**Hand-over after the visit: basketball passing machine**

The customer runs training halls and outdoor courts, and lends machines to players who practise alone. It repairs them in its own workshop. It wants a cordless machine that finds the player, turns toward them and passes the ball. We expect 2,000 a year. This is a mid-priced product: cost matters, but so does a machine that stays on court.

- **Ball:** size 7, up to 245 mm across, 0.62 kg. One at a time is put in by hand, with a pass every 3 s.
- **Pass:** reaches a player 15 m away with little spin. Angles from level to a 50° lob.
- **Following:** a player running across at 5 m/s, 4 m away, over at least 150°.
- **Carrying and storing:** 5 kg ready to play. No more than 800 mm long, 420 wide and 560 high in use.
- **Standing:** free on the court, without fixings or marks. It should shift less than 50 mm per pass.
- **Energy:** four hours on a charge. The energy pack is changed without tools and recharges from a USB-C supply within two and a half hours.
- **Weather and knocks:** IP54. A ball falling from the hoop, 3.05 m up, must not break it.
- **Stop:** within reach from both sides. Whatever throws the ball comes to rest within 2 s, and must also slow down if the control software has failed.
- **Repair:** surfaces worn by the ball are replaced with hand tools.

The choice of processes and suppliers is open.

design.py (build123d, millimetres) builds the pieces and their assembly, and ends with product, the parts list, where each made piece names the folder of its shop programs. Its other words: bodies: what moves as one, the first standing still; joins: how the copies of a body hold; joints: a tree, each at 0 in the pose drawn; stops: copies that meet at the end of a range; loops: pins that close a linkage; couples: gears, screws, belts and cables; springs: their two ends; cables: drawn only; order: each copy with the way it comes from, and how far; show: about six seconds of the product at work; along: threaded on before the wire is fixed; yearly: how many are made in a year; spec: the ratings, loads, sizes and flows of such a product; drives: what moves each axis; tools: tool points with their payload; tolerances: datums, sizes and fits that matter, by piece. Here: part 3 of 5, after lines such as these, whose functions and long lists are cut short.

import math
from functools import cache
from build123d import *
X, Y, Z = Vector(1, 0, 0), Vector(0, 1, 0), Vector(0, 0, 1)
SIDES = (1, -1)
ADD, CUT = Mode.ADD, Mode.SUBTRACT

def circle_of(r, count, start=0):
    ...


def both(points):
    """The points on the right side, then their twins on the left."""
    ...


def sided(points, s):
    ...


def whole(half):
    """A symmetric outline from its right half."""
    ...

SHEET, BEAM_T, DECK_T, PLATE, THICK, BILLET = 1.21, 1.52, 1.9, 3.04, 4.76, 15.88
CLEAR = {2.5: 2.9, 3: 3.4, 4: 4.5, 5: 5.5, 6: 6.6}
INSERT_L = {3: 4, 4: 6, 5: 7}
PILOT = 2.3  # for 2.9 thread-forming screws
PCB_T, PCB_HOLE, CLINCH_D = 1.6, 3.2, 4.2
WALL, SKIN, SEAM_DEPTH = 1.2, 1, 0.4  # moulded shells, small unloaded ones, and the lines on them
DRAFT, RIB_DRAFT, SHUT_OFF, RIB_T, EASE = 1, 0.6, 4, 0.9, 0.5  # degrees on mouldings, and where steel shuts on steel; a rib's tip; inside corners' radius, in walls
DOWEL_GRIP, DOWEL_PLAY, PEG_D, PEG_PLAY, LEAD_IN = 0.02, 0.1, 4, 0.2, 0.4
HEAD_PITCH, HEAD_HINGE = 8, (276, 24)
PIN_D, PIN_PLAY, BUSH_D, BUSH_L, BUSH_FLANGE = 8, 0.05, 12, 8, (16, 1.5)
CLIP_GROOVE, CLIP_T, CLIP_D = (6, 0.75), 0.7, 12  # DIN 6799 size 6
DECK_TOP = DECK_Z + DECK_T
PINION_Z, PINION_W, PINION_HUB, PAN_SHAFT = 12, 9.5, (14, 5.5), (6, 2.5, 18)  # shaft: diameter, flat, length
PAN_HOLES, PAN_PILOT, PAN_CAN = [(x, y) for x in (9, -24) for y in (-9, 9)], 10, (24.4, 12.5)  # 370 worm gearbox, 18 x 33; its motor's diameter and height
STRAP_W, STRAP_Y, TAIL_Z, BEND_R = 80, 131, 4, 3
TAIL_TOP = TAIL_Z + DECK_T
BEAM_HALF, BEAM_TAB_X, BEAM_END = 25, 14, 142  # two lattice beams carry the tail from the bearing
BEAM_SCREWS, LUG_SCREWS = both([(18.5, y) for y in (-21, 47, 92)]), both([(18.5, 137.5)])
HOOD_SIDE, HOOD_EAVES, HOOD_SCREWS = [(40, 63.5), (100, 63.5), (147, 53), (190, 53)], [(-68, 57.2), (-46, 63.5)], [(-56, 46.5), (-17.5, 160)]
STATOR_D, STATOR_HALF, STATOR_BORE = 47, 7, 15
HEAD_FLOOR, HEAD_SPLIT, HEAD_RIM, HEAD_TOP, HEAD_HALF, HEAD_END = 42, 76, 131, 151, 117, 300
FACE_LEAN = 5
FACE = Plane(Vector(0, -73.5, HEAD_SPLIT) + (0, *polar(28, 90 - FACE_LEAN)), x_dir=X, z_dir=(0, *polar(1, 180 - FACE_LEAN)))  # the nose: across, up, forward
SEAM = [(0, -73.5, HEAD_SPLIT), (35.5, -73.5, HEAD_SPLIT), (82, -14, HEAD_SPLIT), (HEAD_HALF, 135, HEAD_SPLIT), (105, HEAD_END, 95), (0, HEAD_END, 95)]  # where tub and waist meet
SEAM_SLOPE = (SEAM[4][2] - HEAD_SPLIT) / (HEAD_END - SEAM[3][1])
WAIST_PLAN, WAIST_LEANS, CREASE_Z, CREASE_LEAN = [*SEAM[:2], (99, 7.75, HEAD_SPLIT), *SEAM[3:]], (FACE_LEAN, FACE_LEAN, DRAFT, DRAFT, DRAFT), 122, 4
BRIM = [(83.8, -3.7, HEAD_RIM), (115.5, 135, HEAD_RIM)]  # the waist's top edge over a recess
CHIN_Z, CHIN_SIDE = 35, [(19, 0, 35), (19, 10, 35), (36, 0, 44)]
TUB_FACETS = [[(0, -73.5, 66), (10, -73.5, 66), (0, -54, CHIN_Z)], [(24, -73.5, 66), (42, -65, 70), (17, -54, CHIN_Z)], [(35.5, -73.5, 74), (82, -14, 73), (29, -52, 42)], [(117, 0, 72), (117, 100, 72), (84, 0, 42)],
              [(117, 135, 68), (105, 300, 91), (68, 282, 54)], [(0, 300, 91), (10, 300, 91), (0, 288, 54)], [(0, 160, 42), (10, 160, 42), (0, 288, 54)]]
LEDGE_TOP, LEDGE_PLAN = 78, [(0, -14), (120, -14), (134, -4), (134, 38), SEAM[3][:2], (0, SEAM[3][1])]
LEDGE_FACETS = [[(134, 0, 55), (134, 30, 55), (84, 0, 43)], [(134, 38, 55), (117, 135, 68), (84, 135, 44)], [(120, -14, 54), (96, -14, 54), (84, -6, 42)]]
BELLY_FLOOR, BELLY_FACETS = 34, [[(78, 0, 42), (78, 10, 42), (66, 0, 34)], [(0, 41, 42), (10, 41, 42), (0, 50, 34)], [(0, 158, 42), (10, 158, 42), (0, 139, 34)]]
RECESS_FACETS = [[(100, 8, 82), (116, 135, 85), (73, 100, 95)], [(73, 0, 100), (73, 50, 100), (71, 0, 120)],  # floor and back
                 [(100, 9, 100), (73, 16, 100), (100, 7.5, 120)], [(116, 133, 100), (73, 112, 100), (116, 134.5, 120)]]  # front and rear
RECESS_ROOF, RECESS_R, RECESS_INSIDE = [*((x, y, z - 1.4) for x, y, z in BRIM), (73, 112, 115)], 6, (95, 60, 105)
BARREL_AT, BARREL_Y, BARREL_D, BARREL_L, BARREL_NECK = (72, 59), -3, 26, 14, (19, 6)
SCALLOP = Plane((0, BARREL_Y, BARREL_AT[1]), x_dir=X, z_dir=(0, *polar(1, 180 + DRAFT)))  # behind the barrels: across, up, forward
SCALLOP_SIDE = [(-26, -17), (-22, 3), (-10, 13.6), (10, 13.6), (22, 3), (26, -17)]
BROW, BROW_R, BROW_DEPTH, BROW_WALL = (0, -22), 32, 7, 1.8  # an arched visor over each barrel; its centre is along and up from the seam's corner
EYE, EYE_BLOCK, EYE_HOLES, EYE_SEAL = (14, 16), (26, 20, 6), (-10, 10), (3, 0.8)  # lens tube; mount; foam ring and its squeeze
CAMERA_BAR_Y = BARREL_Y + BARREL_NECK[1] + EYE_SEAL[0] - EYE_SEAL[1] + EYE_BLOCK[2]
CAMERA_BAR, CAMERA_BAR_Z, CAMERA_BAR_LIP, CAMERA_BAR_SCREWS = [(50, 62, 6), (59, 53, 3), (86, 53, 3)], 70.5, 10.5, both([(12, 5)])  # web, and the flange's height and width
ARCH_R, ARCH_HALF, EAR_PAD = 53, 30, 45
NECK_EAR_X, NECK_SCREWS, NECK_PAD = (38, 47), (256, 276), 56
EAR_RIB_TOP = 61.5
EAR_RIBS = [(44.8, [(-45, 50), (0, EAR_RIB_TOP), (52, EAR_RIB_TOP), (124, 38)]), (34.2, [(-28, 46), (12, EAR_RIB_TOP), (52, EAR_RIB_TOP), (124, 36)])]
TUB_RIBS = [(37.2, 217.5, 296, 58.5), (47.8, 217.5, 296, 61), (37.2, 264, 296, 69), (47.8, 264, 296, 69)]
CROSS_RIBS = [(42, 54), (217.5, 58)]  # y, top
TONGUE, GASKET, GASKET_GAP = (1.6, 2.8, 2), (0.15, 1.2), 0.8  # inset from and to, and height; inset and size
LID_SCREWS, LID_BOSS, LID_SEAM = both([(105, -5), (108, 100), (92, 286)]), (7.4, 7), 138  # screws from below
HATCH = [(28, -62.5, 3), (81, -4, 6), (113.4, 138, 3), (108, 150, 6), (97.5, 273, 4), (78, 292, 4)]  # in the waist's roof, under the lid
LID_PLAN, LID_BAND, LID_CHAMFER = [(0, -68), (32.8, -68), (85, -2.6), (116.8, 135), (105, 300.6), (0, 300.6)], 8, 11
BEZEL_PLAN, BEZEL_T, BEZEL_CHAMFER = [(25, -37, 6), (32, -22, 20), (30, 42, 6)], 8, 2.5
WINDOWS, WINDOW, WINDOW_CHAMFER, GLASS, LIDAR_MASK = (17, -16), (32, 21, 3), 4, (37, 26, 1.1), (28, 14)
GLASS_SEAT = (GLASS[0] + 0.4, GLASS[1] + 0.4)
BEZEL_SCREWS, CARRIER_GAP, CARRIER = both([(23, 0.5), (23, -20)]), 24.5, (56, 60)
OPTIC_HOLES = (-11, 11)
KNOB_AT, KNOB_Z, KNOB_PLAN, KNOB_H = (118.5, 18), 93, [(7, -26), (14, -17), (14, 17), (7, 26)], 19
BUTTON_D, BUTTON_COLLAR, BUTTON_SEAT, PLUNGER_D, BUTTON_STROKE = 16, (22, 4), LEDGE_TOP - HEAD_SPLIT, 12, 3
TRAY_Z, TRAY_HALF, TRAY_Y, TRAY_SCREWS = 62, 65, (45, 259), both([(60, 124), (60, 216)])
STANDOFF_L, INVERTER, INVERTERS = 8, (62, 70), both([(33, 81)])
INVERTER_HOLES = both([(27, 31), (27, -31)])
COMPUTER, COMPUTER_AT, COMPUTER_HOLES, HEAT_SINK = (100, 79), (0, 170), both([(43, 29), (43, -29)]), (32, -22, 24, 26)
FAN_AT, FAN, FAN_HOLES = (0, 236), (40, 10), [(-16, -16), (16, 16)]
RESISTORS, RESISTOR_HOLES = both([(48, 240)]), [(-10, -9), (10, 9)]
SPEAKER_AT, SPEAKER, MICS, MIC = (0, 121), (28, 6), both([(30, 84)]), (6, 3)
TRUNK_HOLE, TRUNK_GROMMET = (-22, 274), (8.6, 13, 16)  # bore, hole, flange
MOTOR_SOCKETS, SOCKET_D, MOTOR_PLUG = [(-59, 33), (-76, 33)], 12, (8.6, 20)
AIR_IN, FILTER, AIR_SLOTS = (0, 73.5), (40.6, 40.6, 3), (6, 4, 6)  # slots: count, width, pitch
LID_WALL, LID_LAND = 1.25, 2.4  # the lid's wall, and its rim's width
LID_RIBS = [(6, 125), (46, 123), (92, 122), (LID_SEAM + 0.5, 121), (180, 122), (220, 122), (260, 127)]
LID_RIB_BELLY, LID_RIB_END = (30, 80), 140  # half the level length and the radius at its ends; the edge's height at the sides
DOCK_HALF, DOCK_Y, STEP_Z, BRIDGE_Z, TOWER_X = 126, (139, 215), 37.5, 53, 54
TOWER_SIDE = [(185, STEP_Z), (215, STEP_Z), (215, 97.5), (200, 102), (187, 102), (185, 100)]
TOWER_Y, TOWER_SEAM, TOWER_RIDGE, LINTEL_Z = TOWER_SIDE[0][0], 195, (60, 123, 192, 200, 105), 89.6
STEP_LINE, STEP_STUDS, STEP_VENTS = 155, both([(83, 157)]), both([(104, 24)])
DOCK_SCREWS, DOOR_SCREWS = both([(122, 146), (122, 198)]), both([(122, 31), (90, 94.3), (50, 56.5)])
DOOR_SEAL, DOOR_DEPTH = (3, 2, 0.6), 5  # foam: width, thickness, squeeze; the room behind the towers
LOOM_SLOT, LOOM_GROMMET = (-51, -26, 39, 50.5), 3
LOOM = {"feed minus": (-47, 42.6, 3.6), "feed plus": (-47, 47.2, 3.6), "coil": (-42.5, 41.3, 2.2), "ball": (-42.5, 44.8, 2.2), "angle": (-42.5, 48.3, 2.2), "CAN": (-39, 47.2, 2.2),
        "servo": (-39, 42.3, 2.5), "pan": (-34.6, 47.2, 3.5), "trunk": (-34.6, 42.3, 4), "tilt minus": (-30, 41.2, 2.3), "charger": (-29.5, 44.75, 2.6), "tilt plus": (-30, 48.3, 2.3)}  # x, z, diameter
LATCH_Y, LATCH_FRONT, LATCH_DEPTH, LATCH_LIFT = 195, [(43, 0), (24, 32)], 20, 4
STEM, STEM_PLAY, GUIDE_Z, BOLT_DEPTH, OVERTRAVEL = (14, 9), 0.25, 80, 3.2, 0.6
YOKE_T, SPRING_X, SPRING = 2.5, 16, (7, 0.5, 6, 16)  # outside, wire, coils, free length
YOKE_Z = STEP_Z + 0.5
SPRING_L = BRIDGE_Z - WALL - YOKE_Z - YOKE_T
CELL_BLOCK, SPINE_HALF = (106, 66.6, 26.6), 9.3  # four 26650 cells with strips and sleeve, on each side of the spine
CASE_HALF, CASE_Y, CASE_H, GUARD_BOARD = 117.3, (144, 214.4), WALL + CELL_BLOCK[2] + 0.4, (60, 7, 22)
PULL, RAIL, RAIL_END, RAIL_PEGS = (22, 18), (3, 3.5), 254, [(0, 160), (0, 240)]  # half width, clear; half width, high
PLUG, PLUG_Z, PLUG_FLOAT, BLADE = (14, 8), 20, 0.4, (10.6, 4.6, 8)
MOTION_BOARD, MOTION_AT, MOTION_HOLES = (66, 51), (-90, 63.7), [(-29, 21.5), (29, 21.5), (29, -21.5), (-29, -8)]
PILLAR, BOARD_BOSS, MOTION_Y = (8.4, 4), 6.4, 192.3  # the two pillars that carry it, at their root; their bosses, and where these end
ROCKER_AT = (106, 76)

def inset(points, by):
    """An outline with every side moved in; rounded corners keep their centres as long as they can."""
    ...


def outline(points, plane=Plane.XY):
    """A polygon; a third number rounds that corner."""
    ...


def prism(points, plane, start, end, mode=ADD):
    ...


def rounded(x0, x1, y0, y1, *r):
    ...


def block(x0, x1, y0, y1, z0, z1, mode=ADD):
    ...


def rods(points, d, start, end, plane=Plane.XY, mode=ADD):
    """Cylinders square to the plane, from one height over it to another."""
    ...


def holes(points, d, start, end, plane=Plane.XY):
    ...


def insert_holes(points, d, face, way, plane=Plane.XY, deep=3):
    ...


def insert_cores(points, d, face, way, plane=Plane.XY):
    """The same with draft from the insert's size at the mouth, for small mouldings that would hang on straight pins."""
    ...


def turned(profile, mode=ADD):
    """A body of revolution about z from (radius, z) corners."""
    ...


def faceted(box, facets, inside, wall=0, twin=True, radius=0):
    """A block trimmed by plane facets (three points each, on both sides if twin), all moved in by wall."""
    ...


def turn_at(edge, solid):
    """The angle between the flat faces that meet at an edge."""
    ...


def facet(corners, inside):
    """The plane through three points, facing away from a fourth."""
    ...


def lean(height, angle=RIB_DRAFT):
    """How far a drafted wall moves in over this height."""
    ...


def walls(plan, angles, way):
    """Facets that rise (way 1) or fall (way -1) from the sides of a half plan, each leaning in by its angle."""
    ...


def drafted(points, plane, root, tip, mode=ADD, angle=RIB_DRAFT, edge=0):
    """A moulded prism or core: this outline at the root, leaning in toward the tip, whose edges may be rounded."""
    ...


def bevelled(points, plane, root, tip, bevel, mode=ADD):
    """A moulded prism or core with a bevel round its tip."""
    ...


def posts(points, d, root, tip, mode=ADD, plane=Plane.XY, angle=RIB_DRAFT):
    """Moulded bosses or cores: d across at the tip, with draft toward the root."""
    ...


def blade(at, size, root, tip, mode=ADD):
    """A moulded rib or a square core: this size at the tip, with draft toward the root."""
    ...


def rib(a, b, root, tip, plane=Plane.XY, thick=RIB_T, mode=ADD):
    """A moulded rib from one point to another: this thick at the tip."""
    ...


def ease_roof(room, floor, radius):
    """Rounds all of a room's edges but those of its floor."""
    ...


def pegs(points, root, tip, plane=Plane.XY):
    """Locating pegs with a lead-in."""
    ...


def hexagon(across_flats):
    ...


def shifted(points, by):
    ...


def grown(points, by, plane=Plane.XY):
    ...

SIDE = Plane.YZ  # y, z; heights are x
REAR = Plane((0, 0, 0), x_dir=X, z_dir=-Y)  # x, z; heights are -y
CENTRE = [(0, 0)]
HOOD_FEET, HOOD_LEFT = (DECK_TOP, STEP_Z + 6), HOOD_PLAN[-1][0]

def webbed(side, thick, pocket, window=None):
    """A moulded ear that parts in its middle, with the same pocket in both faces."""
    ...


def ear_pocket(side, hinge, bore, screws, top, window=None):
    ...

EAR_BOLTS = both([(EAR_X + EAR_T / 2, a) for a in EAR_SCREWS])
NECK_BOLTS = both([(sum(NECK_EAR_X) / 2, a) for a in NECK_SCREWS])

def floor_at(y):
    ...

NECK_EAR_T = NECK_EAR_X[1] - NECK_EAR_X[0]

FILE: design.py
def make_neck_ear():
    (a, h), (front, back) = HEAD_HINGE, (NECK_SCREWS[0] - 6, NECK_SCREWS[1] + 6)
    side = [(a - 10, h - 10, 9), (a + 10, h - 10, 9), (back, floor_at(back)), (front, floor_at(front)), (front, floor_at(front) - 9, 4)]
    with BuildPart() as part:
        add(webbed(side, NECK_EAR_T, ear_pocket(side, HEAD_HINGE, BUSH_D, NECK_SCREWS, floor_at)))
        holes([HEAD_HINGE], BUSH_D, 0, NECK_EAR_T)
        for y in NECK_SCREWS:
            insert_holes([(y, NECK_EAR_T / 2)], 4, -floor_at(y) - 0.3, 1, REAR, 2.6)
    return part.part


SEAM_PLAN = whole([p[:2] for p in (*SEAM[1:3], *LEDGE_PLAN[1:4], *SEAM[3:5])])
LID_SEAT = LID_BOSS[1] + 2.5  # the screws' heads, under the seam


def seam_at(y):
    return HEAD_SPLIT + max(0, y - SEAM[3][1]) * SEAM_SLOPE


def below_seam(lift=0):
    with BuildPart() as solid:
        prism([(-150, -20), (380, -20), *((y, seam_at(y) + lift) for y in (380, SEAM[3][1], -150))], SIDE, -200, 200)
    return solid.part


def seam_strip(outer, inner, low, high):
    """A band round the head, between two insets from its outline and two heights over the seam."""
    with BuildPart() as strip:
        extrude(grown(SEAM_PLAN, -outer), amount=HEAD_RIM, dir=Z)
        extrude(grown(SEAM_PLAN, -inner), amount=HEAD_RIM, dir=Z, mode=CUT)
        add(below_seam(high), mode=Mode.INTERSECT)
        add(below_seam(low), mode=CUT)
    return strip.part


def tub_body(wall):
    """The head as high as its tongue; with a wall, the room inside, which leaves a thicker rim."""
    ledge, rim = [(*p, HEAD_SPLIT) for p in LEDGE_PLAN], TONGUE[1] - wall if wall else 0
    sides = [[Vector(p) + Vector(a[1] - b[1], b[0] - a[0]).normalized() * rim for p in (a, b, c)] for a, b, c in walls(SEAM, [DRAFT] * 5, -1)]
    with BuildPart() as solid:
        add(faceted((-150, 150, -90, 310, HEAD_FLOOR, HEAD_RIM), [[tuple(p) for p in side] for side in sides] + TUB_FACETS, (0, 100, 70), wall, radius=EASE * wall))
        add(faceted((-50, 50, -90, -20, CHIN_Z, 60), [*TUB_FACETS[:3], CHIN_SIDE], (0, -40, 55), wall, radius=EASE * wall))
        add(faceted((-150, 150, -90, 310, HEAD_FLOOR, HEAD_SPLIT + 9), walls(ledge, [DRAFT] * 5, -1) + LEDGE_FACETS, (0, 40, 60), wall, radius=EASE * wall))
        add(faceted((-90, 90, 20, 190, BELLY_FLOOR, HEAD_FLOOR + 2 * wall + (1.5 if wall else 0.5)), BELLY_FACETS, (0, 100, 41), wall, radius=EASE * wall))
        for s in SIDES:
            corners = [(s * BARREL_AT[0] + x, BARREL_Y, BARREL_AT[1] + z) for x, z in SCALLOP_SIDE]
            facets = [[a, b, (a[0], -90, a[2])] for a, b in zip(corners, corners[1:])] + [[tuple(SCALLOP.from_local_coords(p)) for p in ((0, 0), (1, 0), (0, 1))]]
            add(faceted((-150, 150, -90, 10, 20, 90), facets, (s * BARREL_AT[0], -20, BARREL_AT[1]), -wall, twin=False), mode=CUT)
        add(arch(wall), mode=CUT)
        add(below_seam(TONGUE[2]), mode=Mode.INTERSECT)
    return solid.part


def arch(wall):
    with BuildPart() as solid:
        with BuildSketch():
            Polygon((-ARCH_HALF - wall - 9, 0), (ARCH_HALF + wall + 9, 0), (ARCH_HALF + wall - 1, ARCH_R + wall), (1 - ARCH_HALF - wall, ARCH_R + wall), align=None)
        revolve(axis=Axis.X)
    return solid.part


def screw_wells():
    for at in LID_SCREWS:
        posts([at], 6.2, BELLY_FLOOR, seam_at(at[1]) - LID_SEAT, CUT)

def make_head_tub():
    outer, floor = tub_body(0), BELLY_FLOOR + WALL
    with BuildPart() as part:
        add(outer)
        add(tub_body(WALL), mode=CUT)
        with BuildPart():  # ribs, bosses and seats
            for x, edge in both(EAR_RIBS):
                (front, _), (back, _) = edge[0], edge[-1]
                with BuildPart():
                    rib((x, front), (x, back), BELLY_FLOOR, EAR_RIB_TOP, thick=WALL)
                    prism([(front - 1, 0), *edge, (back + 1, 0)], SIDE, -HEAD_HALF, HEAD_HALF, Mode.INTERSECT)
            for x, y in LID_SCREWS[::3]:  # a web from each front boss to the scallop's wall
                rib((x, y), (math.copysign(BARREL_AT[0] + SCALLOP_SIDE[3][0], x), y), BELLY_FLOOR, HEAD_SPLIT - LID_BOSS[1] - 1)
            for x, front, back, top in both(TUB_RIBS):
                blade((x, (front + back) / 2), (RIB_T, back - front), BELLY_FLOOR, top)
            for y, top in CROSS_RIBS:
                blade((0, y), (2 * HEAD_HALF, RIB_T), BELLY_FLOOR, top)
            for at, foot, top in ((AIR_IN, BELLY_FLOOR, floor + FILTER[2] + 1), (FAN_AT, floor_at(FAN_AT[1] - FAN[0] / 2) - 1, TRAY_Z)):
                blade(at, (FAN[0] + 2 * WALL,) * 2, foot, top)  # a frame for each filter; the fan's reaches the tray, so that no air turns back
                blade(at, (FAN[0],) * 2, top, foot, CUT)
            posts(TRAY_SCREWS, 6, BELLY_FLOOR, TRAY_Z)
            posts(both([(EAR_RIBS[0][0], TRAY_Y[0] + 4)]), 3, BELLY_FLOOR, TRAY_Z)
            posts(EAR_BOLTS, 12, HEAD_FLOOR, EAR_PAD)
            posts(NECK_BOLTS, 11, HEAD_FLOOR, NECK_PAD)
            posts(MICS, MIC[0] + 2.2, BELLY_FLOOR, floor + 2.5)
            posts([SPEAKER_AT], SPEAKER[0] + 2.4, BELLY_FLOOR, floor + 2.5)
            posts(CAMERA_BAR_SCREWS, 7, HEAD_FLOOR, CAMERA_BAR_Z)
            for at in LID_SCREWS:
                posts([at], 8.6, BELLY_FLOOR, seam_at(at[1]) - LID_BOSS[1])
            add(outer, mode=Mode.INTERSECT)
        add(seam_strip(-1, TONGUE[0], -GASKET_GAP, TONGUE[2] + 1), mode=CUT)  # the gasket's shoulder; the tongue inside it places the waist
        block(-150, 150, LEDGE_PLAN[0][1] - 3, SEAM[3][1] + 3, HEAD_SPLIT - GASKET_GAP / 2, HEAD_RIM, CUT)
        screw_wells()
        holes(LID_SCREWS, CLEAR[3], BELLY_FLOOR, HEAD_RIM)
        posts(TRAY_SCREWS, PILOT - 0.2, TRAY_Z, TRAY_Z - 10, CUT)
        posts(TRAY_SCREWS, 3.6, BELLY_FLOOR - 1, TRAY_Z - 11.5, CUT)
        holes(EAR_BOLTS + NECK_BOLTS, CLEAR[4], HEAD_FLOOR, NECK_PAD)
        insert_holes(CAMERA_BAR_SCREWS, 3, CAMERA_BAR_Z, -1)
        posts(CAMERA_BAR_SCREWS, 3.6, CAMERA_BAR_Z, ARCH_R + WALL, CUT)
        holes(MICS, MIC[0] + 0.2, floor, floor + 3)
        holes([SPEAKER_AT], SPEAKER[0] + 0.3, floor, floor + 3)
        holes(MICS + shifted([*circle_of(5, 6), *circle_of(10, 10)], SPEAKER_AT), 2, BELLY_FLOOR, floor)
        count, width, pitch = AIR_SLOTS
        for x, y in (AIR_IN, FAN_AT):  # air in at the belly and out under the fan
            with Locations((x, y, HEAD_FLOOR)), GridLocations(0, pitch, 1, count):
                Box(FAN[0] - 6, width, 30, mode=CUT)
        holes([TRUNK_HOLE], TRUNK_GROMMET[1], HEAD_FLOOR, TRAY_Z)
        holes(MOTOR_SOCKETS, SOCKET_D + PEG_PLAY, BELLY_FLOOR, HEAD_FLOOR + WALL)
        holes(both([BARREL_AT]), BARREL_NECK[0] + 0.3, 4 - BARREL_Y, -4 - BARREL_Y, REAR)
    return part.part


def recess(grow, roofed):
    """The hollow behind the right stop knob, grown by so much."""
    facets = RECESS_FACETS + [RECESS_ROOF] * roofed
    return faceted((40, 175, -60, 220, LEDGE_TOP - 30, HEAD_TOP + 30), facets, RECESS_INSIDE, -grow, twin=False, radius=RECESS_R + grow)


def recess_wall(keep=Keep.BOTTOM):
    """Both recesses with their walls, or the room over their roofs."""
    with BuildPart() as solid:
        add(recess(WALL, False))
        split(bisect_by=facet(RECESS_ROOF, RECESS_INSIDE).offset(WALL), keep=keep)
        mirror(about=Plane.YZ)
    return solid.part


def waist_body(wall):
    """The head between seam and lid, without its recesses; with a wall, the room inside."""
    crease = [(x - lean(CREASE_Z - z, DRAFT), y, CREASE_Z) for x, y, z in SEAM[3:5]]
    facets = walls(WAIST_PLAN, WAIST_LEANS, 1) + walls(crease, [CREASE_LEAN], 1) + [[*BRIM, (*WAIST_PLAN[2][:2], 96)]]
    with BuildPart() as solid:
        add(faceted((-150, 150, -90, 310, HEAD_SPLIT - 3 * wall, HEAD_RIM), facets, (0, 100, 100), wall))
        if wall:
            fillet([edge for edge in solid.edges() if turn_at(edge, solid) > 20], EASE * wall)
        add(below_seam(), mode=CUT)
    return solid.part


def face_points(points):
    """Points of the nose, as seen along the head."""
    return [tuple(FACE.from_local_coords(p))[::2] for p in points]


def nose_openings(start, end, mode):
    for (_, z), drop in zip(face_points([(0, u) for u in WINDOWS]), (0, 1)):
        prism(rounded(-WINDOW[0] / 2, WINDOW[0] / 2, z - WINDOW[1] / 2 + drop, z + WINDOW[1] / 2, 3), REAR, start, end, mode)
    rods(face_points(BEZEL_SCREWS), 3.6, start, end, REAR, mode)


def cheek(angle):
    """The waist's slanted side to the right of the nose, leaning in by this angle: along, up, outward."""
    along = (Vector(SEAM[2]) - Vector(SEAM[1])).normalized()
    return Plane(SEAM[2], x_dir=along, z_dir=(along.Y, -along.X, math.tan(math.radians(angle))))


def brow_rooms():
    """Under each brow: open over the barrel, and part of the head's inside behind the ledge's front wall."""
    y, top = LEDGE_PLAN[0][1], HEAD_SPLIT + BROW_R
    with BuildPart() as solid:
        for angle, start, end, side, way in ((-DRAFT, 0, BROW_DEPTH + 1, y, -1), (FACE_LEAN, -2 * WALL, BROW_DEPTH - BROW_WALL, y + BROW_WALL, 1)):
            with BuildPart():
                rods([BROW], 2 * (BROW_R - BROW_WALL), start, end, cheek(angle))
                prism([(side, HEAD_SPLIT), (side + way * 40, HEAD_SPLIT), (side + way * 40, top), (side + way * lean(BROW_R, SHUT_OFF), top)], SIDE, 0, HEAD_HALF, Mode.INTERSECT)
        mirror(about=Plane.YZ)
    return solid.part


def waist_outside():
    with BuildPart() as solid:
        rods([BROW], 2 * BROW_R, -WALL, BROW_DEPTH, cheek(FACE_LEAN))
        add(below_seam(), mode=CUT)
        mirror(about=Plane.YZ)
        add(waist_body(0))
        prism(whole(LEDGE_PLAN[1:-1]), Plane.XY, HEAD_SPLIT, LEDGE_TOP)
    return solid.part


def make_head_waist():  # it comes off with lid, optics and stop buttons
    with BuildPart() as part:
        add(waist_outside())
        with BuildPart(mode=CUT):
            add(waist_body(WALL))
            prism(whole(HATCH), Plane.XY, HEAD_RIM - WALL - 1, HEAD_RIM)
            add(recess_wall(), mode=CUT)
        add(brow_rooms(), mode=CUT)
        for at in LID_SCREWS:  # bosses under the ledges and the recesses, and hollow ones from the roof
            foot, aft, under_recess = seam_at(at[1]) - LID_BOSS[1], at[1] > SEAM[3][1], 0 < at[1] < SEAM[3][1]
            posts([at], LID_BOSS[0], HEAD_RIM if aft else HEAD_SPLIT + 11 * under_recess, foot)
            insert_holes([at], 3, foot, 1, deep=3 + 5 * under_recess)
            if aft:
                posts([at], LID_BOSS[0] - 2 * WALL, HEAD_RIM, seam_at(at[1]) + WALL, CUT)
        add(recess_openings(), mode=CUT)
        holes(both([KNOB_AT]), BUTTON_D + 0.4, HEAD_SPLIT, LEDGE_TOP)
        nose_openings(66, 76, CUT)
    return part.part


def recess_openings():
    with BuildPart() as solid:
        add(recess(0, True))
        split(bisect_by=Plane.XY.offset(LEDGE_TOP + 3))
        mirror(about=Plane.YZ)
    return solid.part


def lid_body(wall, rim=0):
    """With a wall, the room inside, where the upright rim is wider by so much."""
    nose, top, facets = walls(SEAM, WAIST_LEANS, 1), HEAD_RIM + LID_BAND, []
    band = walls([(*p, HEAD_RIM) for p in LID_PLAN], [DRAFT] * 5, 1)
    for k, (a, b) in enumerate(zip(LID_PLAN, LID_PLAN[1:])):
        inward = Vector(a[1] - b[1], b[0] - a[0]).normalized()
        facets += [[tuple(Vector(p) + inward * rim) for p in (nose if k < 2 else band)[k]], [(*a, top), (*b, top), tuple(Vector(*a, HEAD_TOP) + inward * (LID_CHAMFER if k else 3))]]
    return faceted((-130, 130, -90, 310, HEAD_RIM - 3 * wall, HEAD_TOP), facets, (0, 100, top), wall, radius=EASE * wall * (rim > 0))


def make_head_lid():
    outer, (belly, radius) = lid_body(0), LID_RIB_BELLY
    with BuildPart() as part:
        add(outer)
        add(lid_body(LID_WALL, LID_LAND - LID_WALL), mode=CUT)
        with BuildPart():
            for y, low in LID_RIBS:
                with BuildPart():
                    rib((-130, y), (130, y), HEAD_TOP, low)
                    prism(whole([(belly, low, radius), (HEAD_HALF, LID_RIB_END), (HEAD_HALF, HEAD_TOP)]), REAR, -HEAD_END, HEAD_END, Mode.INTERSECT)
            with BuildPart(mode=Mode.INTERSECT):  # the bellies hang through the waist's hatch
                add(lid_body(SEAM_DEPTH))
                prism(whole(HATCH), Plane.XY, HEAD_SPLIT, HEAD_RIM)
        for at in LID_SCREWS[2::3]:  # two tongues in the waist's hollow bosses place it
            blade(at, (LID_BOSS[0] - 2 * WALL, RIB_T), HEAD_TOP - SEAM_DEPTH, HEAD_RIM - 3)
        with BuildPart(mode=CUT):  # a seam across the top
            block(-130, 130, LID_SEAM + 0.1, LID_SEAM + 0.9, HEAD_RIM + LID_BAND, HEAD_TOP)
            add(lid_body(SEAM_DEPTH), mode=CUT)
    return part.part


BARREL_OUTSIDE = [(BARREL_NECK[0] / 2, -BARREL_NECK[1]), (BARREL_NECK[0] / 2, 0), (BARREL_D / 2, 0), (BARREL_D / 2, BARREL_L - 1), (BARREL_D / 2 - 1, BARREL_L)]
BARREL_INSIDE = [(EYE[0] / 2 + 3.5, BARREL_L), (EYE[0] / 2 + 1, BARREL_L - 2.5), (EYE[0] / 2 + 1, -BARREL_NECK[1])]  # clear of the lens


def make_camera_barrel():
    with BuildPart() as part:
        turned(BARREL_OUTSIDE + BARREL_INSIDE)
    return part.part


EYE_SCREWS, EYE_SCREW_D = both([(BARREL_AT[0] + x, BARREL_AT[1]) for x in EYE_HOLES]), 2.6
BAR_BEND, BAR_HOLES = (CAMERA_BAR_Z - SHEET, 2 * SHEET), [(x, CAMERA_BAR_Y + SHEET - y) for x, y in CAMERA_BAR_SCREWS]


def bar_web_sketch():
    with BuildSketch() as sketch:
        add(outline(whole([*CAMERA_BAR, (CAMERA_BAR[-1][0], BAR_BEND[0])])))
        for points, d in ((EYE_SCREWS, EYE_SCREW_D), (both([BARREL_AT]), 5)):
            with Locations(*points):
                Circle(d / 2, mode=CUT)
    return sketch.sketch


def make_camera_bar():  # an angle that carries both stereo cameras and is held at its middle only, so the shell's strain doesn't reach them
    (root, rise), half, top = BAR_BEND, CAMERA_BAR[-1][0], CAMERA_BAR_Z + SHEET
    with BuildPart() as part:
        extrude(bar_web_sketch(), amount=SHEET, dir=Z)
        with BuildPart():
            rods([BAR_BEND], 4 * SHEET, -half, half, SIDE)
            holes([BAR_BEND], 2 * SHEET, -half, half, SIDE)
            block(-half, half, root, top, 0, rise, Mode.INTERSECT)
        block(-half, half, CAMERA_BAR_Z, top, rise, SHEET + CAMERA_BAR_LIP)
        holes(BAR_HOLES, CLEAR[3], -CAMERA_BAR_Z, -top, REAR)
    return part.part


CARRIER_SPACER = [(1.6, 0), (3.175, 0), (3.175, CARRIER_GAP - WALL), (1.6, CARRIER_GAP - WALL)]  # quarter-inch rod


def make_carrier_spacer():
    with BuildPart() as part:
        turned(CARRIER_SPACER)
    return part.part


def window_outline(u, size=WINDOW):
    return rounded(-size[0] / 2, size[0] / 2, u - size[1] / 2, u + size[1] / 2, WINDOW[2])


GLASS_DEPTH, BEZEL_RIM = GLASS[2] + 0.1, 1.8


def make_bezel():
    deep = BEZEL_T - BEZEL_CHAMFER
    with BuildPart() as part:
        drafted(whole(BEZEL_PLAN), Plane.XY, 0, BEZEL_T)
        chamfer(part.edges().group_by(Axis.Z)[-1], BEZEL_CHAMFER)
        for u in WINDOWS:
            prism(window_outline(u), Plane.XY, 0, BEZEL_T, CUT)
        chamfer([e for wire in part.faces().sort_by(Axis.Z)[-1].inner_wires() for e in wire.edges()], WINDOW_CHAMFER)
        with BuildPart(mode=CUT):  # hollow from behind
            drafted(inset(whole(BEZEL_PLAN), BEZEL_RIM), Plane.XY, 0, deep, edge=EASE * BEZEL_RIM)
            for u in WINDOWS:
                drafted(inset(window_outline(u, GLASS_SEAT), -WALL), Plane.XY, deep, 0, CUT)
            posts(BEZEL_SCREWS, 7.2, deep, 0, CUT, angle=DRAFT)
            for x, u in BEZEL_SCREWS:
                rib((x, u), (2 * x, u), deep, 0, mode=CUT)
        for u in WINDOWS:
            prism(window_outline(u, GLASS_SEAT), Plane.XY, 0, GLASS_DEPTH, CUT)
        with BuildSketch(Plane.XY.offset(GLASS_DEPTH)):  # the lidar looks through an oval
            add(outline(window_outline(WINDOWS[0], GLASS)))
            with Locations((0, WINDOWS[0])):
                SlotOverall(*LIDAR_MASK, mode=CUT)
        extrude(amount=SKIN, dir=Z)
        insert_cores(BEZEL_SCREWS, 3, 0, 1)
    return part.part


CARRIER_HOLES = [(x, u) for u in WINDOWS for x in OPTIC_HOLES]


def make_sensor_carrier():
    with BuildPart() as part:
        prism(rounded(-CARRIER[0] / 2, CARRIER[0] / 2, -CARRIER[1] / 2, CARRIER[1] / 2 - 7, 4), Plane.XY, 0, SHEET)
        holes(BEZEL_SCREWS, CLEAR[3], 0, SHEET)
        holes(CARRIER_HOLES, CLEAR[2.5], 0, SHEET)
        holes([(0, u) for u in WINDOWS], 8, 0, SHEET)
    return part.part


STANDOFFS = [p for at in INVERTERS for p in shifted(INVERTER_HOLES, at)] + shifted(COMPUTER_HOLES, COMPUTER_AT)
TRAY_NUTS = shifted(FAN_HOLES, FAN_AT) + [p for at in RESISTORS for p in shifted(RESISTOR_HOLES, at)]


def make_head_tray():
    with BuildPart() as part:
        prism(rounded(-TRAY_HALF, TRAY_HALF, *TRAY_Y, 5), Plane.XY, 0, SHEET)
        holes(TRAY_SCREWS, CLEAR[3], 0, SHEET)
        holes(STANDOFFS + TRAY_NUTS, CLINCH_D, 0, SHEET)
        holes([FAN_AT], FAN[0] - 4, 0, SHEET)
        prism(rounded(-36, 36, COMPUTER_AT[1] - 50, COMPUTER_AT[1] + 38, 6), Plane.XY, 0, SHEET, CUT)
        for x, y in INVERTERS:
            prism(rounded(x - 25, x + 25, y - 27, y + 28, 8), Plane.XY, 0, SHEET, CUT)
        for s in SIDES:
            prism(rounded(s * 50 - 9, s * 50 + 9, COMPUTER_AT[1] - 23, COMPUTER_AT[1] + 23, 6), Plane.XY, 0, SHEET, CUT)
            prism(rounded(s * 28 - 5, s * 28 + 5, FAN_AT[1] - 20, FAN_AT[1] + 16, 4), Plane.XY, 0, SHEET, CUT)
    return part.part


TRAY_TOP, BOARD_Z = TRAY_Z + SHEET, TRAY_Z + STANDOFF_L
BOARD_TOP, FAN_TOP = BOARD_Z + PCB_T, TRAY_TOP + FAN[1]


DUCT_Z, DUCT_FRONT = (BOARD_TOP + 0.5, BOARD_Z + HEAT_SINK[3] + 0.5), COMPUTER_AT[1] + HEAT_SINK[1]


def duct_body(wall):
    """The room from the heat sink's front to the fan; with a wall, its outside."""
    (low, top), wide, narrow = DUCT_Z, HEAT_SINK[0] + 0.9, FAN[0] / 2 + 0.4
    edge, back = COMPUTER_AT[1] + HEAT_SINK[2] + 8, FAN_AT[1] + narrow
    with BuildPart() as solid:
        plan = whole([(wide, DUCT_FRONT - 5), (wide, edge), (narrow, FAN_AT[1] - FAN[0] / 2), (narrow, back)])
        drafted([(*p, (1 + EASE) * wall) for p in inset(plan, -wall)] if wall else plan, Plane.XY, low, top + wall)
        prism([(edge + 3, top + wall), (back + 2, top + wall), (back + 2, FAN_TOP + 10 + wall)], SIDE, -2 * wide, 2 * wide, CUT)
        if not wall:
            ease_roof(solid, low, EASE * WALL)
    return solid.part


def duct_mouth():
    return [(DUCT_FRONT - 9, DUCT_Z[0]), (DUCT_FRONT, DUCT_Z[0]), (DUCT_FRONT + lean(HEAT_SINK[3] + 5, SHUT_OFF), DUCT_Z[1] + 5), (DUCT_FRONT - 9, DUCT_Z[1] + 5)]


def make_air_duct():  # the fan draws through the heat sink's fins and under the computer
    outer = duct_body(WALL)
    with BuildPart() as part:
        add(outer)
        add(duct_body(0), mode=CUT)
        with BuildPart():  # a well in two corners, for the fan's screws
            for at, s in zip(TRAY_NUTS[:2], (-1, 1)):
                blade((at[0] + s, at[1] + s), (10.8, 10.8), DUCT_Z[1] + WALL, FAN_TOP)
            add(outer, mode=Mode.INTERSECT)
        for at in TRAY_NUTS[:2]:
            blade(at, (6.2, 6.2), DUCT_Z[1] + WALL, FAN_TOP + 2, CUT)
        holes(TRAY_NUTS[:2], CLEAR[3], FAN_TOP, FAN_TOP + 2)
        prism(duct_mouth(), SIDE, -TRAY_HALF, TRAY_HALF, CUT)
    return part.part


def make_stop_knob():
    plan = whole(KNOB_PLAN)
    with BuildPart() as part:
        bevelled(plan, Plane.XY, 0, KNOB_H, 2.5)
        with BuildPart(mode=CUT):  # hollow round a ribbed boss
            bevelled(inset([(*p, 4) for p in plan], WALL), Plane.XY, 0, KNOB_H - 1.6, 1.6)
            posts(CENTRE, PLUNGER_D + 2.6, KNOB_H, 0, CUT, angle=2 * DRAFT)
            rib((0, -30), (0, 30), KNOB_H, 0, mode=CUT)
        posts(CENTRE, PLUNGER_D + 0.05, 0, 8, CUT, angle=DRAFT)
        posts(CENTRE, PLUNGER_D - 1.6, 0, KNOB_H - 1.6, CUT, angle=2 * DRAFT)
    return part.part


def board(size, points):
    with BuildPart() as part:
        prism(rounded(-size[0] / 2, size[0] / 2, -size[1] / 2, size[1] / 2, 2), Plane.XY, 0, PCB_T)
        holes(points, PCB_HOLE, 0, PCB_T)
    return part.part


def make_inverter_board():
    return board(INVERTER, INVERTER_HOLES)


def make_motion_board():
    return board(MOTION_BOARD, MOTION_HOLES)


# ---- Battery and dock

TOWER_FACE, STEM_Y = TOWER_Y + WALL, (LATCH_Y - STEM[1] / 2, LATCH_Y + STEM[1] / 2)
MOTION_SCREWS = shifted(sided(MOTION_HOLES, -1), MOTION_AT)
LUG_Y, PLUG_FLANGE = STRAP_Y + DECK_T + 0.3, (2, 2)  # the flange's rim and thickness
DOOR_WAY = whole([(DOCK_HALF - WALL, STEP_Z), (DOCK_HALF - WALL, LINTEL_Z), (TOWER_X + WALL, LINTEL_Z), (TOWER_X + WALL, BRIDGE_Z - WALL)])
DOOR_Y = DOCK_Y[1] + DOOR_SEAL[1] - DOOR_SEAL[2]
DOOR_FACE = DOOR_Y + DOOR_DEPTH + WALL


def stem_outline(by, z):
    """The latch's stem at this height, grown; it has its sizes at the guide."""
    return inset(rounded(-STEM[0] / 2, STEM[0] / 2, *STEM_Y), math.copysign(lean(GUIDE_Z - z), GUIDE_Z - z) - by)


def round_plug(by, front, back, z=PLUG_Z, mode=ADD):
    block(-PLUG[0] / 2 - by, PLUG[0] / 2 + by, front, back, z - PLUG[1] / 2 - by, z + PLUG[1] / 2 + by, mode)


def side_seams(low, high):
    for s in SIDES:
        groove = [(DOCK_HALF - SEAM_DEPTH, TOWER_SEAM), (DOCK_HALF + SEAM_DEPTH, TOWER_SEAM - 1.2), (DOCK_HALF + SEAM_DEPTH, TOWER_SEAM + 1.2)]
        loft([outline(sided(shifted(groove, (math.copysign(lean(z - STEP_Z), STEP_Z - z), 0)), s), Plane.XY.offset(z)) for z in (low, high)], mode=CUT)


DOCK_NOTCH, PILLAR_X = BEAM_HALF + BEAM_T + 0.8, sorted({x for x, _ in MOTION_SCREWS})
DOCK_PLAN = whole([(DOCK_NOTCH, CASE_Y[0] - WALL), (DOCK_NOTCH + 2, DOCK_Y[0]), (DOCK_HALF, DOCK_Y[0], 1.8), (DOCK_HALF, DOCK_Y[1] + 5)])  # at its top


def dock_body(wall):
    with BuildPart() as solid:
        drafted(inset(DOCK_PLAN, wall - lean(STEP_Z - TAIL_TOP)), Plane.XY, TAIL_TOP, STEP_Z - wall, edge=EASE * wall)
    return solid.part


def make_dock():
    (front, back), roof, lap, face = DOCK_Y, STEP_Z - WALL / 2, DOCK_HALF - WALL - 0.3, CASE_Y[0] - WALL
    with BuildPart() as part:
        add(dock_body(0))
        prism([(front - 1, STEP_Z - 1.6), (front + 0.6, STEP_Z), (front - 1, STEP_Z)], SIDE, -DOCK_HALF, DOCK_HALF, CUT)
        add(dock_body(WALL), mode=CUT)
        for s in SIDES:  # bosses that also guide the battery, the door's lugs, and laps that place the towers
            for x, y in DOCK_SCREWS[:2]:
                drafted(sided([(x - 3.9, y - 3.9, 3), (DOCK_HALF - 0.5, y - 3.9), (DOCK_HALF - 0.5, y + 3.9), (x - 3.9, y + 3.9, 3)], s), Plane.XY, roof, TAIL_TOP)
            drafted(sided(rounded(DOOR_SCREWS[0][0] - 3, DOCK_HALF - 0.5, back - 10, back + 2), s), Plane.XY, roof, DOOR_SCREWS[0][1] - 3)
            block(s * (lap - WALL), s * lap, TOWER_SEAM, TOWER_SEAM + 10, STEP_Z, STEP_Z + 2.5)
        block(-2 * DOCK_HALF, 2 * DOCK_HALF, back, back + 10, TAIL_TOP, STEP_Z, CUT)
        with BuildPart():  # the lugs that the beams hold, and the plug's frame; the wall behind them stops the battery
            for x, _ in LUG_SCREWS:
                drafted(rounded(x - 4.2, x + 4.2, DECK_TOP - 8.5, DECK_TOP + 1), REAR, -face, -LUG_Y)
                rib((x, TAIL_TOP + 4), (x, DECK_TOP - 8), -face, -LUG_Y, REAR, WALL)
            drafted(rounded(-PLUG[0] / 2 - 4, PLUG[0] / 2 + 4, PLUG_Z - PLUG[1] / 2 - 4, DECK_TOP + 1), REAR, -face, -LUG_Y)
            block(-DOCK_HALF, DOCK_HALF, STRAP_Y, CASE_Y[0], DECK_TOP, STEP_Z, CUT)
        insert_holes(LUG_SCREWS, 3, DECK_TOP, -1)
        plug = inset(rounded(-PLUG[0] / 2, PLUG[0] / 2, PLUG_Z - PLUG[1] / 2, PLUG_Z + PLUG[1] / 2), -PLUG_FLOAT)
        drafted(inset(plug, -lean(CASE_Y[0] - LUG_Y)), REAR, -LUG_Y, -CASE_Y[0], CUT)  # the plug floats between this shoulder and the deck's strap
        prism(inset(plug, -PLUG_FLANGE[0]), REAR, -LUG_Y, -LUG_Y - PLUG_FLANGE[1], CUT)
        drafted(rounded(-PLUG[0] / 2, PLUG[0] / 2, PLUG_Z, DECK_TOP + 1), REAR, -LUG_Y, 0.4 - face, CUT)
        for x in PILLAR_X:
            drafted(rounded(x - PILLAR[0] / 2, x + PILLAR[0] / 2, TOWER_FACE + 0.4, TOWER_FACE + 0.4 + PILLAR[1]), Plane.XY, STEP_Z, MOTION_SCREWS[0][1] + BOARD_BOSS / 2 + 0.6)
        rods(MOTION_SCREWS, BOARD_BOSS, -TOWER_FACE - 2, -MOTION_Y, REAR)
        holes(MOTION_SCREWS, PILOT, -TOWER_FACE, -MOTION_Y, REAR)
        posts(HOOD_SCREWS[1:], 7, STEP_Z, HOOD_FEET[1])
        insert_holes(HOOD_SCREWS[1:], 3, HOOD_FEET[1], -1, deep=2)
        insert_holes(DOCK_SCREWS, 3, TAIL_TOP, 1, deep=1)
        posts(DOCK_SCREWS, 3.3, TAIL_TOP, STEP_Z - 2, CUT)
        holes(DOOR_SCREWS[::3], PILOT, 9 - back, -back, REAR)
        prism(stem_outline(STEM_PLAY, STEP_Z), Plane.XY, STEP_Z - WALL, STEP_Z, CUT)
        for s in SIDES:
            block(s * TOWER_X, s * (DOCK_HALF + 1), STEP_LINE, STEP_LINE + 1, STEP_Z - SEAM_DEPTH / 2, STEP_Z, CUT)
        rods(STEP_STUDS, 7, STEP_Z - SEAM_DEPTH, STEP_Z + 2.5)
        holes(STEP_STUDS, 7 - 2 * WALL, STEP_Z - WALL, STEP_Z + 1.3)
        holes(STEP_VENTS, 4, 1 - front, -front - 2 * WALL, REAR)
        side_seams(TAIL_TOP, STEP_Z)
    return part.part


def make_battery_rail():  # guides the battery from the tail's end on
    with BuildPart() as part:
        drafted(whole([(RAIL[0], CASE_Y[0] + 0.5), (RAIL[0], RAIL_END - 10), (0.8, RAIL_END)]), Plane.XY, 0, RAIL[1])
        add(pegs(RAIL_PEGS, 0, -DECK_T))
    return part.part


def towers_body(wall):
    """Both towers and the bridge between them; with a wall, the room inside."""
    (x0, x1, y0, y1, top), radius, low, end = TOWER_RIDGE, EASE * wall, STEP_Z - 5, DOCK_Y[1] + 5
    plan = [(x, y, STEP_Z) for x, y in ((TOWER_X, end), (TOWER_X, TOWER_Y), (DOCK_HALF, TOWER_Y), (DOCK_HALF, end))]
    roof = [[(0, *a), (0, *b), (1, *a)] for a, b in zip(TOWER_SIDE[2:], TOWER_SIDE[3:])]
    ridge = [[(0, y0 - 1, top - 3), (0, y0, top), (1, y0, top)], [(0, y1, top - 3), (0, y1 - 2, top), (1, y1, top - 3)], *([(x, 0, top), (x, 1, top), (x + s, 0, top - 9)] for x, s in ((x0, -1), (x1 - 0.5, 1)))]
    sides = walls(plan, [RIB_DRAFT] * 3, 1)
    with BuildPart() as solid:
        add(faceted((0, 130, 180, end, low, top), sides + roof, (90, 200, 70), wall, twin=False, radius=radius))
        add(faceted((0, 130, 180, end, top - 3 - 3 * wall, top), ridge, (90, 195, top - 2), wall, twin=False))
        mirror(about=Plane.YZ)
        add(faceted((-TOWER_X - 5, TOWER_X + 5, 180, end, low, BRIDGE_Z), sides[1:2], (0, 200, 45), wall, radius=radius))
    return solid.part


def chimney(wall):  # it guides the latch and keeps the rain out
    """Its bore; with a wall, its outside."""
    with BuildPart() as solid:
        drafted(stem_outline(STEM_PLAY + wall + lean(GUIDE_Z - BRIDGE_Z + WALL), GUIDE_Z), Plane.XY, BRIDGE_Z - WALL, GUIDE_Z)
    return solid.part


def make_dock_towers():
    back, outer = DOCK_Y[1], towers_body(0)
    with BuildPart() as part:
        add(outer)
        add(towers_body(WALL), mode=CUT)
        with BuildPart():  # lintels for the door's gasket, with a lug each
            drafted(rounded(-130, 130, back - WALL - 0.1, back + 5), Plane.XY, TOWER_SIDE[3][1], LINTEL_Z)
            for x, z in DOOR_SCREWS[1::3]:
                drafted(rounded(x - 2.9, x + 2.9, back - 9, back + 5), Plane.XY, TOWER_SIDE[3][1], z - 2.9)
            drafted(rounded(LOOM_SLOT[0] - WALL, LOOM_SLOT[1] + WALL, TOWER_Y - 1, TOWER_Y + LOOM_GROMMET + 0.2), Plane.XY, BRIDGE_Z, STEP_Z)
            add(outer, mode=Mode.INTERSECT)
        for x, z in DOOR_SCREWS[2::3]:  # outside the gasket
            drafted(sided(rounded(abs(x) - 3.2, TOWER_X + 1, back - 9, back + 5), math.copysign(1, x)), Plane.XY, BRIDGE_Z, z + 3)
        block(-130, 130, back, back + 10, 0, 2 * LINTEL_Z, CUT)
        block(-130, 130, 0, back, 0, STEP_Z, CUT)
        holes(DOOR_SCREWS, PILOT, 8 - back, -back, REAR)
        add(chimney(WALL))
        add(chimney(0), mode=CUT)
        prism(rounded(*LOOM_SLOT, 2), REAR, -TOWER_Y, -TOWER_Y - LOOM_GROMMET - 1, CUT)
        side_seams(STEP_Z, TOWER_SIDE[3][1])
    return part.part


def make_loom_grommet():  # pressed into its slot; the leads are laid in through knife slits, which aren't drawn
    with BuildPart() as part:
        extrude(grown(rounded(*LOOM_SLOT, 2), 0.3), amount=LOOM_GROMMET, dir=Z)
        for x, z, d in LOOM.values():
            holes([(x, z)], d, 0, LOOM_GROMMET)
    return part.part


def make_door_gasket():
    with BuildPart() as part:
        extrude(grown(DOOR_WAY, WALL), amount=DOOR_SEAL[1], dir=Z)
        extrude(grown(DOOR_WAY, WALL - DOOR_SEAL[0]), amount=DOOR_SEAL[1], dir=Z, mode=CUT)
    return part.part


def door_dish(wall):
    with BuildPart() as solid:
        drafted(inset([(*p, 3) for p in DOOR_WAY], DOOR_SEAL[0] - 2 * WALL + wall), REAR, -DOOR_Y, wall - DOOR_FACE, edge=(1 + EASE) * WALL - wall)
    return solid.part


def make_dock_door():  # dished, so that the plugs' wires have room to bend
    flange = 2
    with BuildPart() as part:
        prism(inset(DOOR_WAY, -WALL), REAR, -DOOR_Y, -DOOR_Y - flange)
        for x, z in DOOR_SCREWS:  # lugs, with feet that set the gasket's squeeze
            prism(rounded(x - 4, x + 4, z - 4.8 + 1.6 * (z < STEP_Z), z + 3.2 + 2.6 * (z < STEP_Z), 1), REAR, -DOOR_Y, -DOOR_Y - flange)
        rods(DOOR_SCREWS, 6, -DOOR_Y, -DOCK_Y[1], REAR)
        add(door_dish(0))
        add(door_dish(WALL), mode=CUT)
        holes(DOOR_SCREWS, CLEAR[3], -DOCK_Y[1], -DOOR_Y - flange, REAR)
        x, z = ROCKER_AT
        block(x - 9.6, x + 9.6, DOOR_Y, DOOR_FACE, z - 6.45, z + 6.45, CUT)  # rocker switch, 19 x 12.7
    return part.part


LID_TOP = TAIL_TOP + CASE_H + WALL
YOKE_SCREW_Z = YOKE_Z + 4.5


LATCH_TOP, LATCH_BACK, LATCH_WALL = BRIDGE_Z + LATCH_FRONT[1][1], LATCH_Y + LATCH_DEPTH / 2, 1.6

STEM_TIP = LID_TOP - BOLT_DEPTH
STEM_POCKET = rounded(-4.8, 4.8, STEP_Z, GUIDE_Z + 2, 1)


def latch_body(wall):
    """The cap over the chimney; with a wall, the room inside, where the fingers hook in from behind."""
    (foot, _), (half, _), front = *LATCH_FRONT, LATCH_Y - LATCH_DEPTH / 2
    facets = [[(foot, 0, BRIDGE_Z), (foot, 1, BRIDGE_Z), (half, 0, LATCH_TOP)], *walls([(0, front, BRIDGE_Z), (foot, front, BRIDGE_Z)], [RIB_DRAFT], 1),
              [(0, front, LATCH_TOP - 2.3), (1, front, LATCH_TOP - 2.3), (0, front + 2.3, LATCH_TOP)], [(half + 1, 0, LATCH_TOP - 1.7), (half + 1, 1, LATCH_TOP - 1.7), (half - 2, 0, LATCH_TOP)]]
    return faceted((-50, 50, front - 5, LATCH_BACK + 5, BRIDGE_Z - 5, LATCH_TOP), facets, (0, LATCH_Y, BRIDGE_Z + 9), wall, radius=EASE * wall)


def make_battery_latch():
    (y0, y1), tip = STEM_Y, stem_outline(0, STEM_TIP)[0][1]
    with BuildPart() as part:
        add(latch_body(0))
        add(latch_body(LATCH_WALL), mode=CUT)
        block(-50, 50, LATCH_BACK, LATCH_BACK + 5, 0, LATCH_TOP, CUT)
        block(-50, 50, 0, LATCH_BACK, 0, BRIDGE_Z, CUT)
        with BuildPart():  # the stem, hollow from behind, ends in a bolt with a ramp
            drafted(stem_outline(0, LATCH_TOP - 1), Plane.XY, LATCH_TOP - 1, STEM_TIP)
            prism([(tip + 2, STEM_TIP), (y1, LID_TOP + 0.6), (y1, STEM_TIP)], SIDE, -STEM[0], STEM[0], CUT)
            with BuildPart(mode=CUT):
                drafted(STEM_POCKET, REAR, -y1 - 1, -y0 - 2.2)
                posts([(0, YOKE_SCREW_Z)], 5.8, -y0, -y1 - 1, CUT, REAR)
        holes([(0, YOKE_SCREW_Z)], PILOT, -y1, -y0 - 1.4, REAR)
    return part.part


YOKE_BACK = STEM_Y[1] + 3


def make_latch_yoke():
    top, (_, _, (half, face), _) = BRIDGE_Z - WALL - LATCH_LIFT, stem_outline(0, YOKE_Z)
    with BuildPart() as part:
        block(-SPRING_X - 5, SPRING_X + 5, LATCH_Y - 5, YOKE_BACK, YOKE_Z, YOKE_Z + YOKE_T)
        block(-half - 0.15, half + 0.15, LATCH_Y - 5, face, YOKE_Z, top, CUT)
        drafted(rounded(-half - 3, half + 3, face, YOKE_BACK), Plane.XY, YOKE_Z, top - 1)
        posts(both([(SPRING_X, LATCH_Y)]), SPRING[0] - 2 * SPRING[1] - 0.7, YOKE_Z + YOKE_T, top)
        posts(both([(SPRING_X, LATCH_Y)]), 2.4, YOKE_Z, top - 2, CUT)
        holes([(0, YOKE_SCREW_Z)], CLEAR[3], -LATCH_Y, -YOKE_BACK, REAR)
    return part.part


def make_latch_spring():
    with BuildPart() as part:
        rods(CENTRE, SPRING[0], 0, SPRING_L)
        holes(CENTRE, SPRING[0] - 2 * SPRING[1], 0, SPRING_L)
    return part.part


BAY_HALF, BAY_END, TUNNEL = GUARD_BOARD[0] / 2 + 0.9 + WALL, CASE_Y[1] + GUARD_BOARD[1] + 1.4, (RAIL[0] + 0.25, RAIL[1] + 0.3)
CASE_PLAN = [(*p, 2.4) for p in whole([(CASE_HALF, CASE_Y[0]), (CASE_HALF, CASE_Y[1]), (BAY_HALF, CASE_Y[1]), (BAY_HALF, BAY_END)])]  # at its rim
SOCKET_Z, SOCKET_L = PLUG_Z - TAIL_TOP, 14


def socket_notch():
    """The socket drops into the front wall, and the lid's tongue closes the notch over it."""
    return whole([(PLUG[0] / 2 + 0.1, SOCKET_Z - PLUG[1] / 2), (PLUG[0] / 2 + 0.1 + lean(CASE_H - SOCKET_Z + PLUG[1] / 2, SHUT_OFF), CASE_H)])


def make_battery_case():  # a block of cells on each side of a spine that holds the socket, the leads and the latch's pocket
    (front, back), (half, clear), deck = CASE_Y, PULL, TUNNEL[1] + WALL
    with BuildPart() as part:
        drafted(CASE_PLAN, Plane.XY, CASE_H, 0)
        with BuildPart():  # a loop for two fingers
            drafted(whole([(half + 2, BAY_END - 1), (half + 2, BAY_END + clear + 2, 6)]), Plane.XY, CASE_H, 0)
            drafted(whole([(half, BAY_END - 5), (half, BAY_END + clear, 4)]), Plane.XY, 0, CASE_H, CUT)
        with BuildPart(mode=CUT):
            drafted(inset(CASE_PLAN, WALL), Plane.XY, CASE_H, WALL, edge=EASE * WALL)
            with BuildPart(mode=CUT):
                for s in SIDES:
                    rib((s * (SPINE_HALF - WALL), front), (s * (SPINE_HALF - WALL), back - 2), 0, deck)
                    rib((s * (BAY_HALF - 8), back - 0.5), (s * (BAY_HALF - 8), BAY_END), 0, deck)
                drafted(whole([(TUNNEL[0] + 5, front), (TUNNEL[0] + WALL, front + 9), (TUNNEL[0] + WALL, BAY_END)]), Plane.XY, 0, deck)
                rib((-SPINE_HALF, front + 4.2), (SPINE_HALF, front + 4.2), 0, SOCKET_Z, thick=2)  # the socket's flange stands between this rib and the wall
        drafted(whole([(TUNNEL[0] + 3.8, front - 1), (TUNNEL[0], front + 8), (TUNNEL[0], RAIL_END)]), Plane.XY, 0, TUNNEL[1], CUT, SHUT_OFF / 2)
        prism(socket_notch(), REAR, 1 - front, -front - SOCKET_L, CUT)
    return part.part


def make_battery_lid():
    y0, y1, half, deep = STEM_Y[0] - OVERTRAVEL, STEM_Y[1] + 0.3, STEM[0] / 2 + 0.5, BOLT_DEPTH + 0.3
    with BuildPart() as part:
        prism(CASE_PLAN, Plane.XY, 0, WALL)
        drafted(rounded(-half - WALL, half + WALL, y0 - 2, y1 + WALL), Plane.XY, 0, -deep)
        drafted(rounded(-half, half, y0, y1), Plane.XY, WALL, WALL - deep, CUT)  # the latch's pocket
        with BuildPart():  # a tongue and two lips place it
            drafted(rounded(-PLUG[0], PLUG[0], CASE_Y[0], CASE_Y[0] + WALL), Plane.XY, 0, SOCKET_Z + PLUG[1] / 2 + 0.1 - CASE_H)
            prism(whole([(x - 0.1, z - CASE_H) for x, z in socket_notch()[:2]]), REAR, 0, -BAY_END, Mode.INTERSECT)
        for s in SIDES:
            block(s * (BAY_HALF - WALL - 0.3), s * (BAY_HALF - 2 * WALL - 0.3), CASE_Y[1], BAY_END - WALL - 0.8, -0.8, 0)
    return part.part


# ---- Bought parts

SCREW_HEADS = {"ISO7380": {3: (5.7, 1.65, 2), 4: (7.6, 2.2, 2.5), 5: (9.5, 2.75, 3)}, "ISO4762": {2.5: (4.5, 2.5, 2), 3: (5.5, 3, 2.5), 4: (7, 4, 3)},
               "ISO10642": {3: (6.72, 1.86, 2), 4: (8.96, 2.48, 2.5)}, "ISO4026": {3: (3, 0, 1.5)}, "TAPPING": {2.9: (5.5, 2.4, 2), 3.5: (6.6, 2.9, 2.5)}}


def make_screw(name):
    standard, size = name.split()
    d, length = map(float, size.lstrip("M").split("x"))
    across, high, key = SCREW_HEADS[standard][d]
    r, edge = d / 2, across / 2
    head = {"ISO4762": [(r, 0), (edge, 0), (edge, high - 0.3), (edge - 0.3, high)], "ISO10642": [(r, -high), (edge, 0)], "ISO4026": [(r, 0)]}.get(
        standard, [(r, 0), (edge, 0), (edge, 0.2 * high), (0.8 * edge, 0.65 * high), (0.45 * edge, high)])
    top = head[-1][1]
    with BuildPart() as part:
        turned([(0, -length), (r - 0.12 * d, -length), (r, 0.12 * d - length), *head, (0, top)])
        prism(hexagon(key), Plane.XY, top - 0.45 * d, top, CUT)
    return part.part


def tube(bore, d, start, end):
    with BuildPart() as part:
        rods(CENTRE, d, start, end)
        if bore:
            holes(CENTRE, bore, start, end)
    return part.part


def make_insert(d):
    return tube(d, d + 1, -INSERT_L[d], 0)


def make_dowel(d, length):
    """ISO 2338."""
    with BuildPart() as part:
        rods(CENTRE, d, 0, length)
        chamfer(part.edges().filter_by(GeomType.CIRCLE), 0.1 * d)
    return part.part


def make_nut(d, across_flats, high):
    with BuildPart() as part:
        prism(hexagon(across_flats), Plane.XY, 0, high)
        holes(CENTRE, d, 0, high)
    return part.part


def make_lock_nut(d):
    """ISO 10511."""
    across_flats, flats, high = {4: (7, 3.7, 5), 5: (8, 4.7, 6.2), 6: (10, 5.2, 7)}[d]
    with BuildPart() as part:
        prism(hexagon(across_flats), Plane.XY, 0, flats)
        turned([(0, flats), (0.47 * across_flats, flats), (0.4 * across_flats, high), (0, high)])
        holes(CENTRE, d, 0, high)
    return part.part


def make_clinch_nut():
    with BuildPart() as part:
        turned([(1.5, -0.9), (CLINCH_D / 2, -0.9), (CLINCH_D / 2, 0), (3.15, 0), (3.15, 1.5), (1.5, 1.5)])
    return part.part


def make_e_clip():
    with BuildPart() as part:
        rods(CENTRE, CLIP_D, 0, CLIP_T)
        holes(CENTRE, CLIP_GROOVE[0], 0, CLIP_T)
        block(0, CLIP_D, -2.6, 2.6, 0, CLIP_T, CUT)
    return part.part


def make_shoulder_screw(sizes):
    d, length, m, tail, head, high = sizes
    with BuildPart() as part:
        turned([(0, -length - tail), (m / 2, -length - tail), (m / 2, -length), (d / 2 - 0.01, -length), (d / 2 - 0.01, 0), (head / 2, 0), (head / 2, high), (0, high)])
        prism(hexagon(d / 2), Plane.XY, 2, high, CUT)
    return part.part


def make_grommet(sizes, panel=WALL):
    bore, waist, flange = (d / 2 for d in sizes)
    with BuildPart() as part:
        turned([(bore, -1.2), (flange, -1.2), (flange, 0), (waist - 0.1, 0), (waist - 0.1, panel), (flange, panel), (flange, panel + 1.2), (bore, panel + 1.2)])
    return part.part


def make_filter_mat():
    with BuildPart() as part:
        Box(*FILTER, align=(Align.CENTER, Align.CENTER, Align.MIN))
    return part.part


def make_foot(d, high):
    with BuildPart() as part:
        turned([(0, -high), (0.42 * d, -high), (d / 2, 0), (0, 0)])
    return part.part


def make_outer_ring(inner, lip, d, width):
    """A bearing's outer ring with its seals, which stand back from the faces."""
    r = inner / 2 + 0.05
    with BuildPart() as part:
        turned([(r, 0.3), (lip / 2, 0.3), (lip / 2, 0), (d / 2, 0), (d / 2, width), (lip / 2, width), (lip / 2, width - 0.3), (r, width - 0.3)])
    return part.part


def make_stator():
    with BuildPart() as part:
        rods(CENTRE, STATOR_D, -STATOR_HALF, STATOR_HALF)
        for a in range(12):  # slots between the twelve coils
            with Locations(Rot(0, 0, 30 * a) * Pos(STATOR_D / 2, 0)):
                Box(4, 2, 2 * STATOR_HALF, mode=CUT)
            prism(rounded(-STATOR_HALF - 3.5, STATOR_HALF + 3.5, -3, 3, 2.5), Plane(Rot(0, 0, 30 * a + 15) * Rot(0, 90, 0)), 12.5, 21)
        holes(CENTRE, STATOR_BORE, -STATOR_HALF, STATOR_HALF)
    return part.part


def make_pan_gearmotor():
    with BuildPart() as part:
        prism(rounded(-31, 15, -16, 16, 4), Plane.XY, 0, 22)
        rods([(0, PAN_CAN[1])], PAN_CAN[0], -31, -62, SIDE)
        rods([(0, PAN_CAN[1])], 21, -62, -70, SIDE)
        rods(CENTRE, PAN_PILOT - 0.03, -DECK_T, 0)
        holes(CENTRE, PAN_SHAFT[0] + 0.05, -DECK_T, 12)
        holes(PAN_HOLES, 3, 0, 7)
    return part.part


def make_pan_shaft():
    d, flat, length = PAN_SHAFT
    with BuildPart() as part:
        rods(CENTRE, d, -length, 11.9)
        block(flat, d, -d, d, -length, -2, CUT)
    return part.part
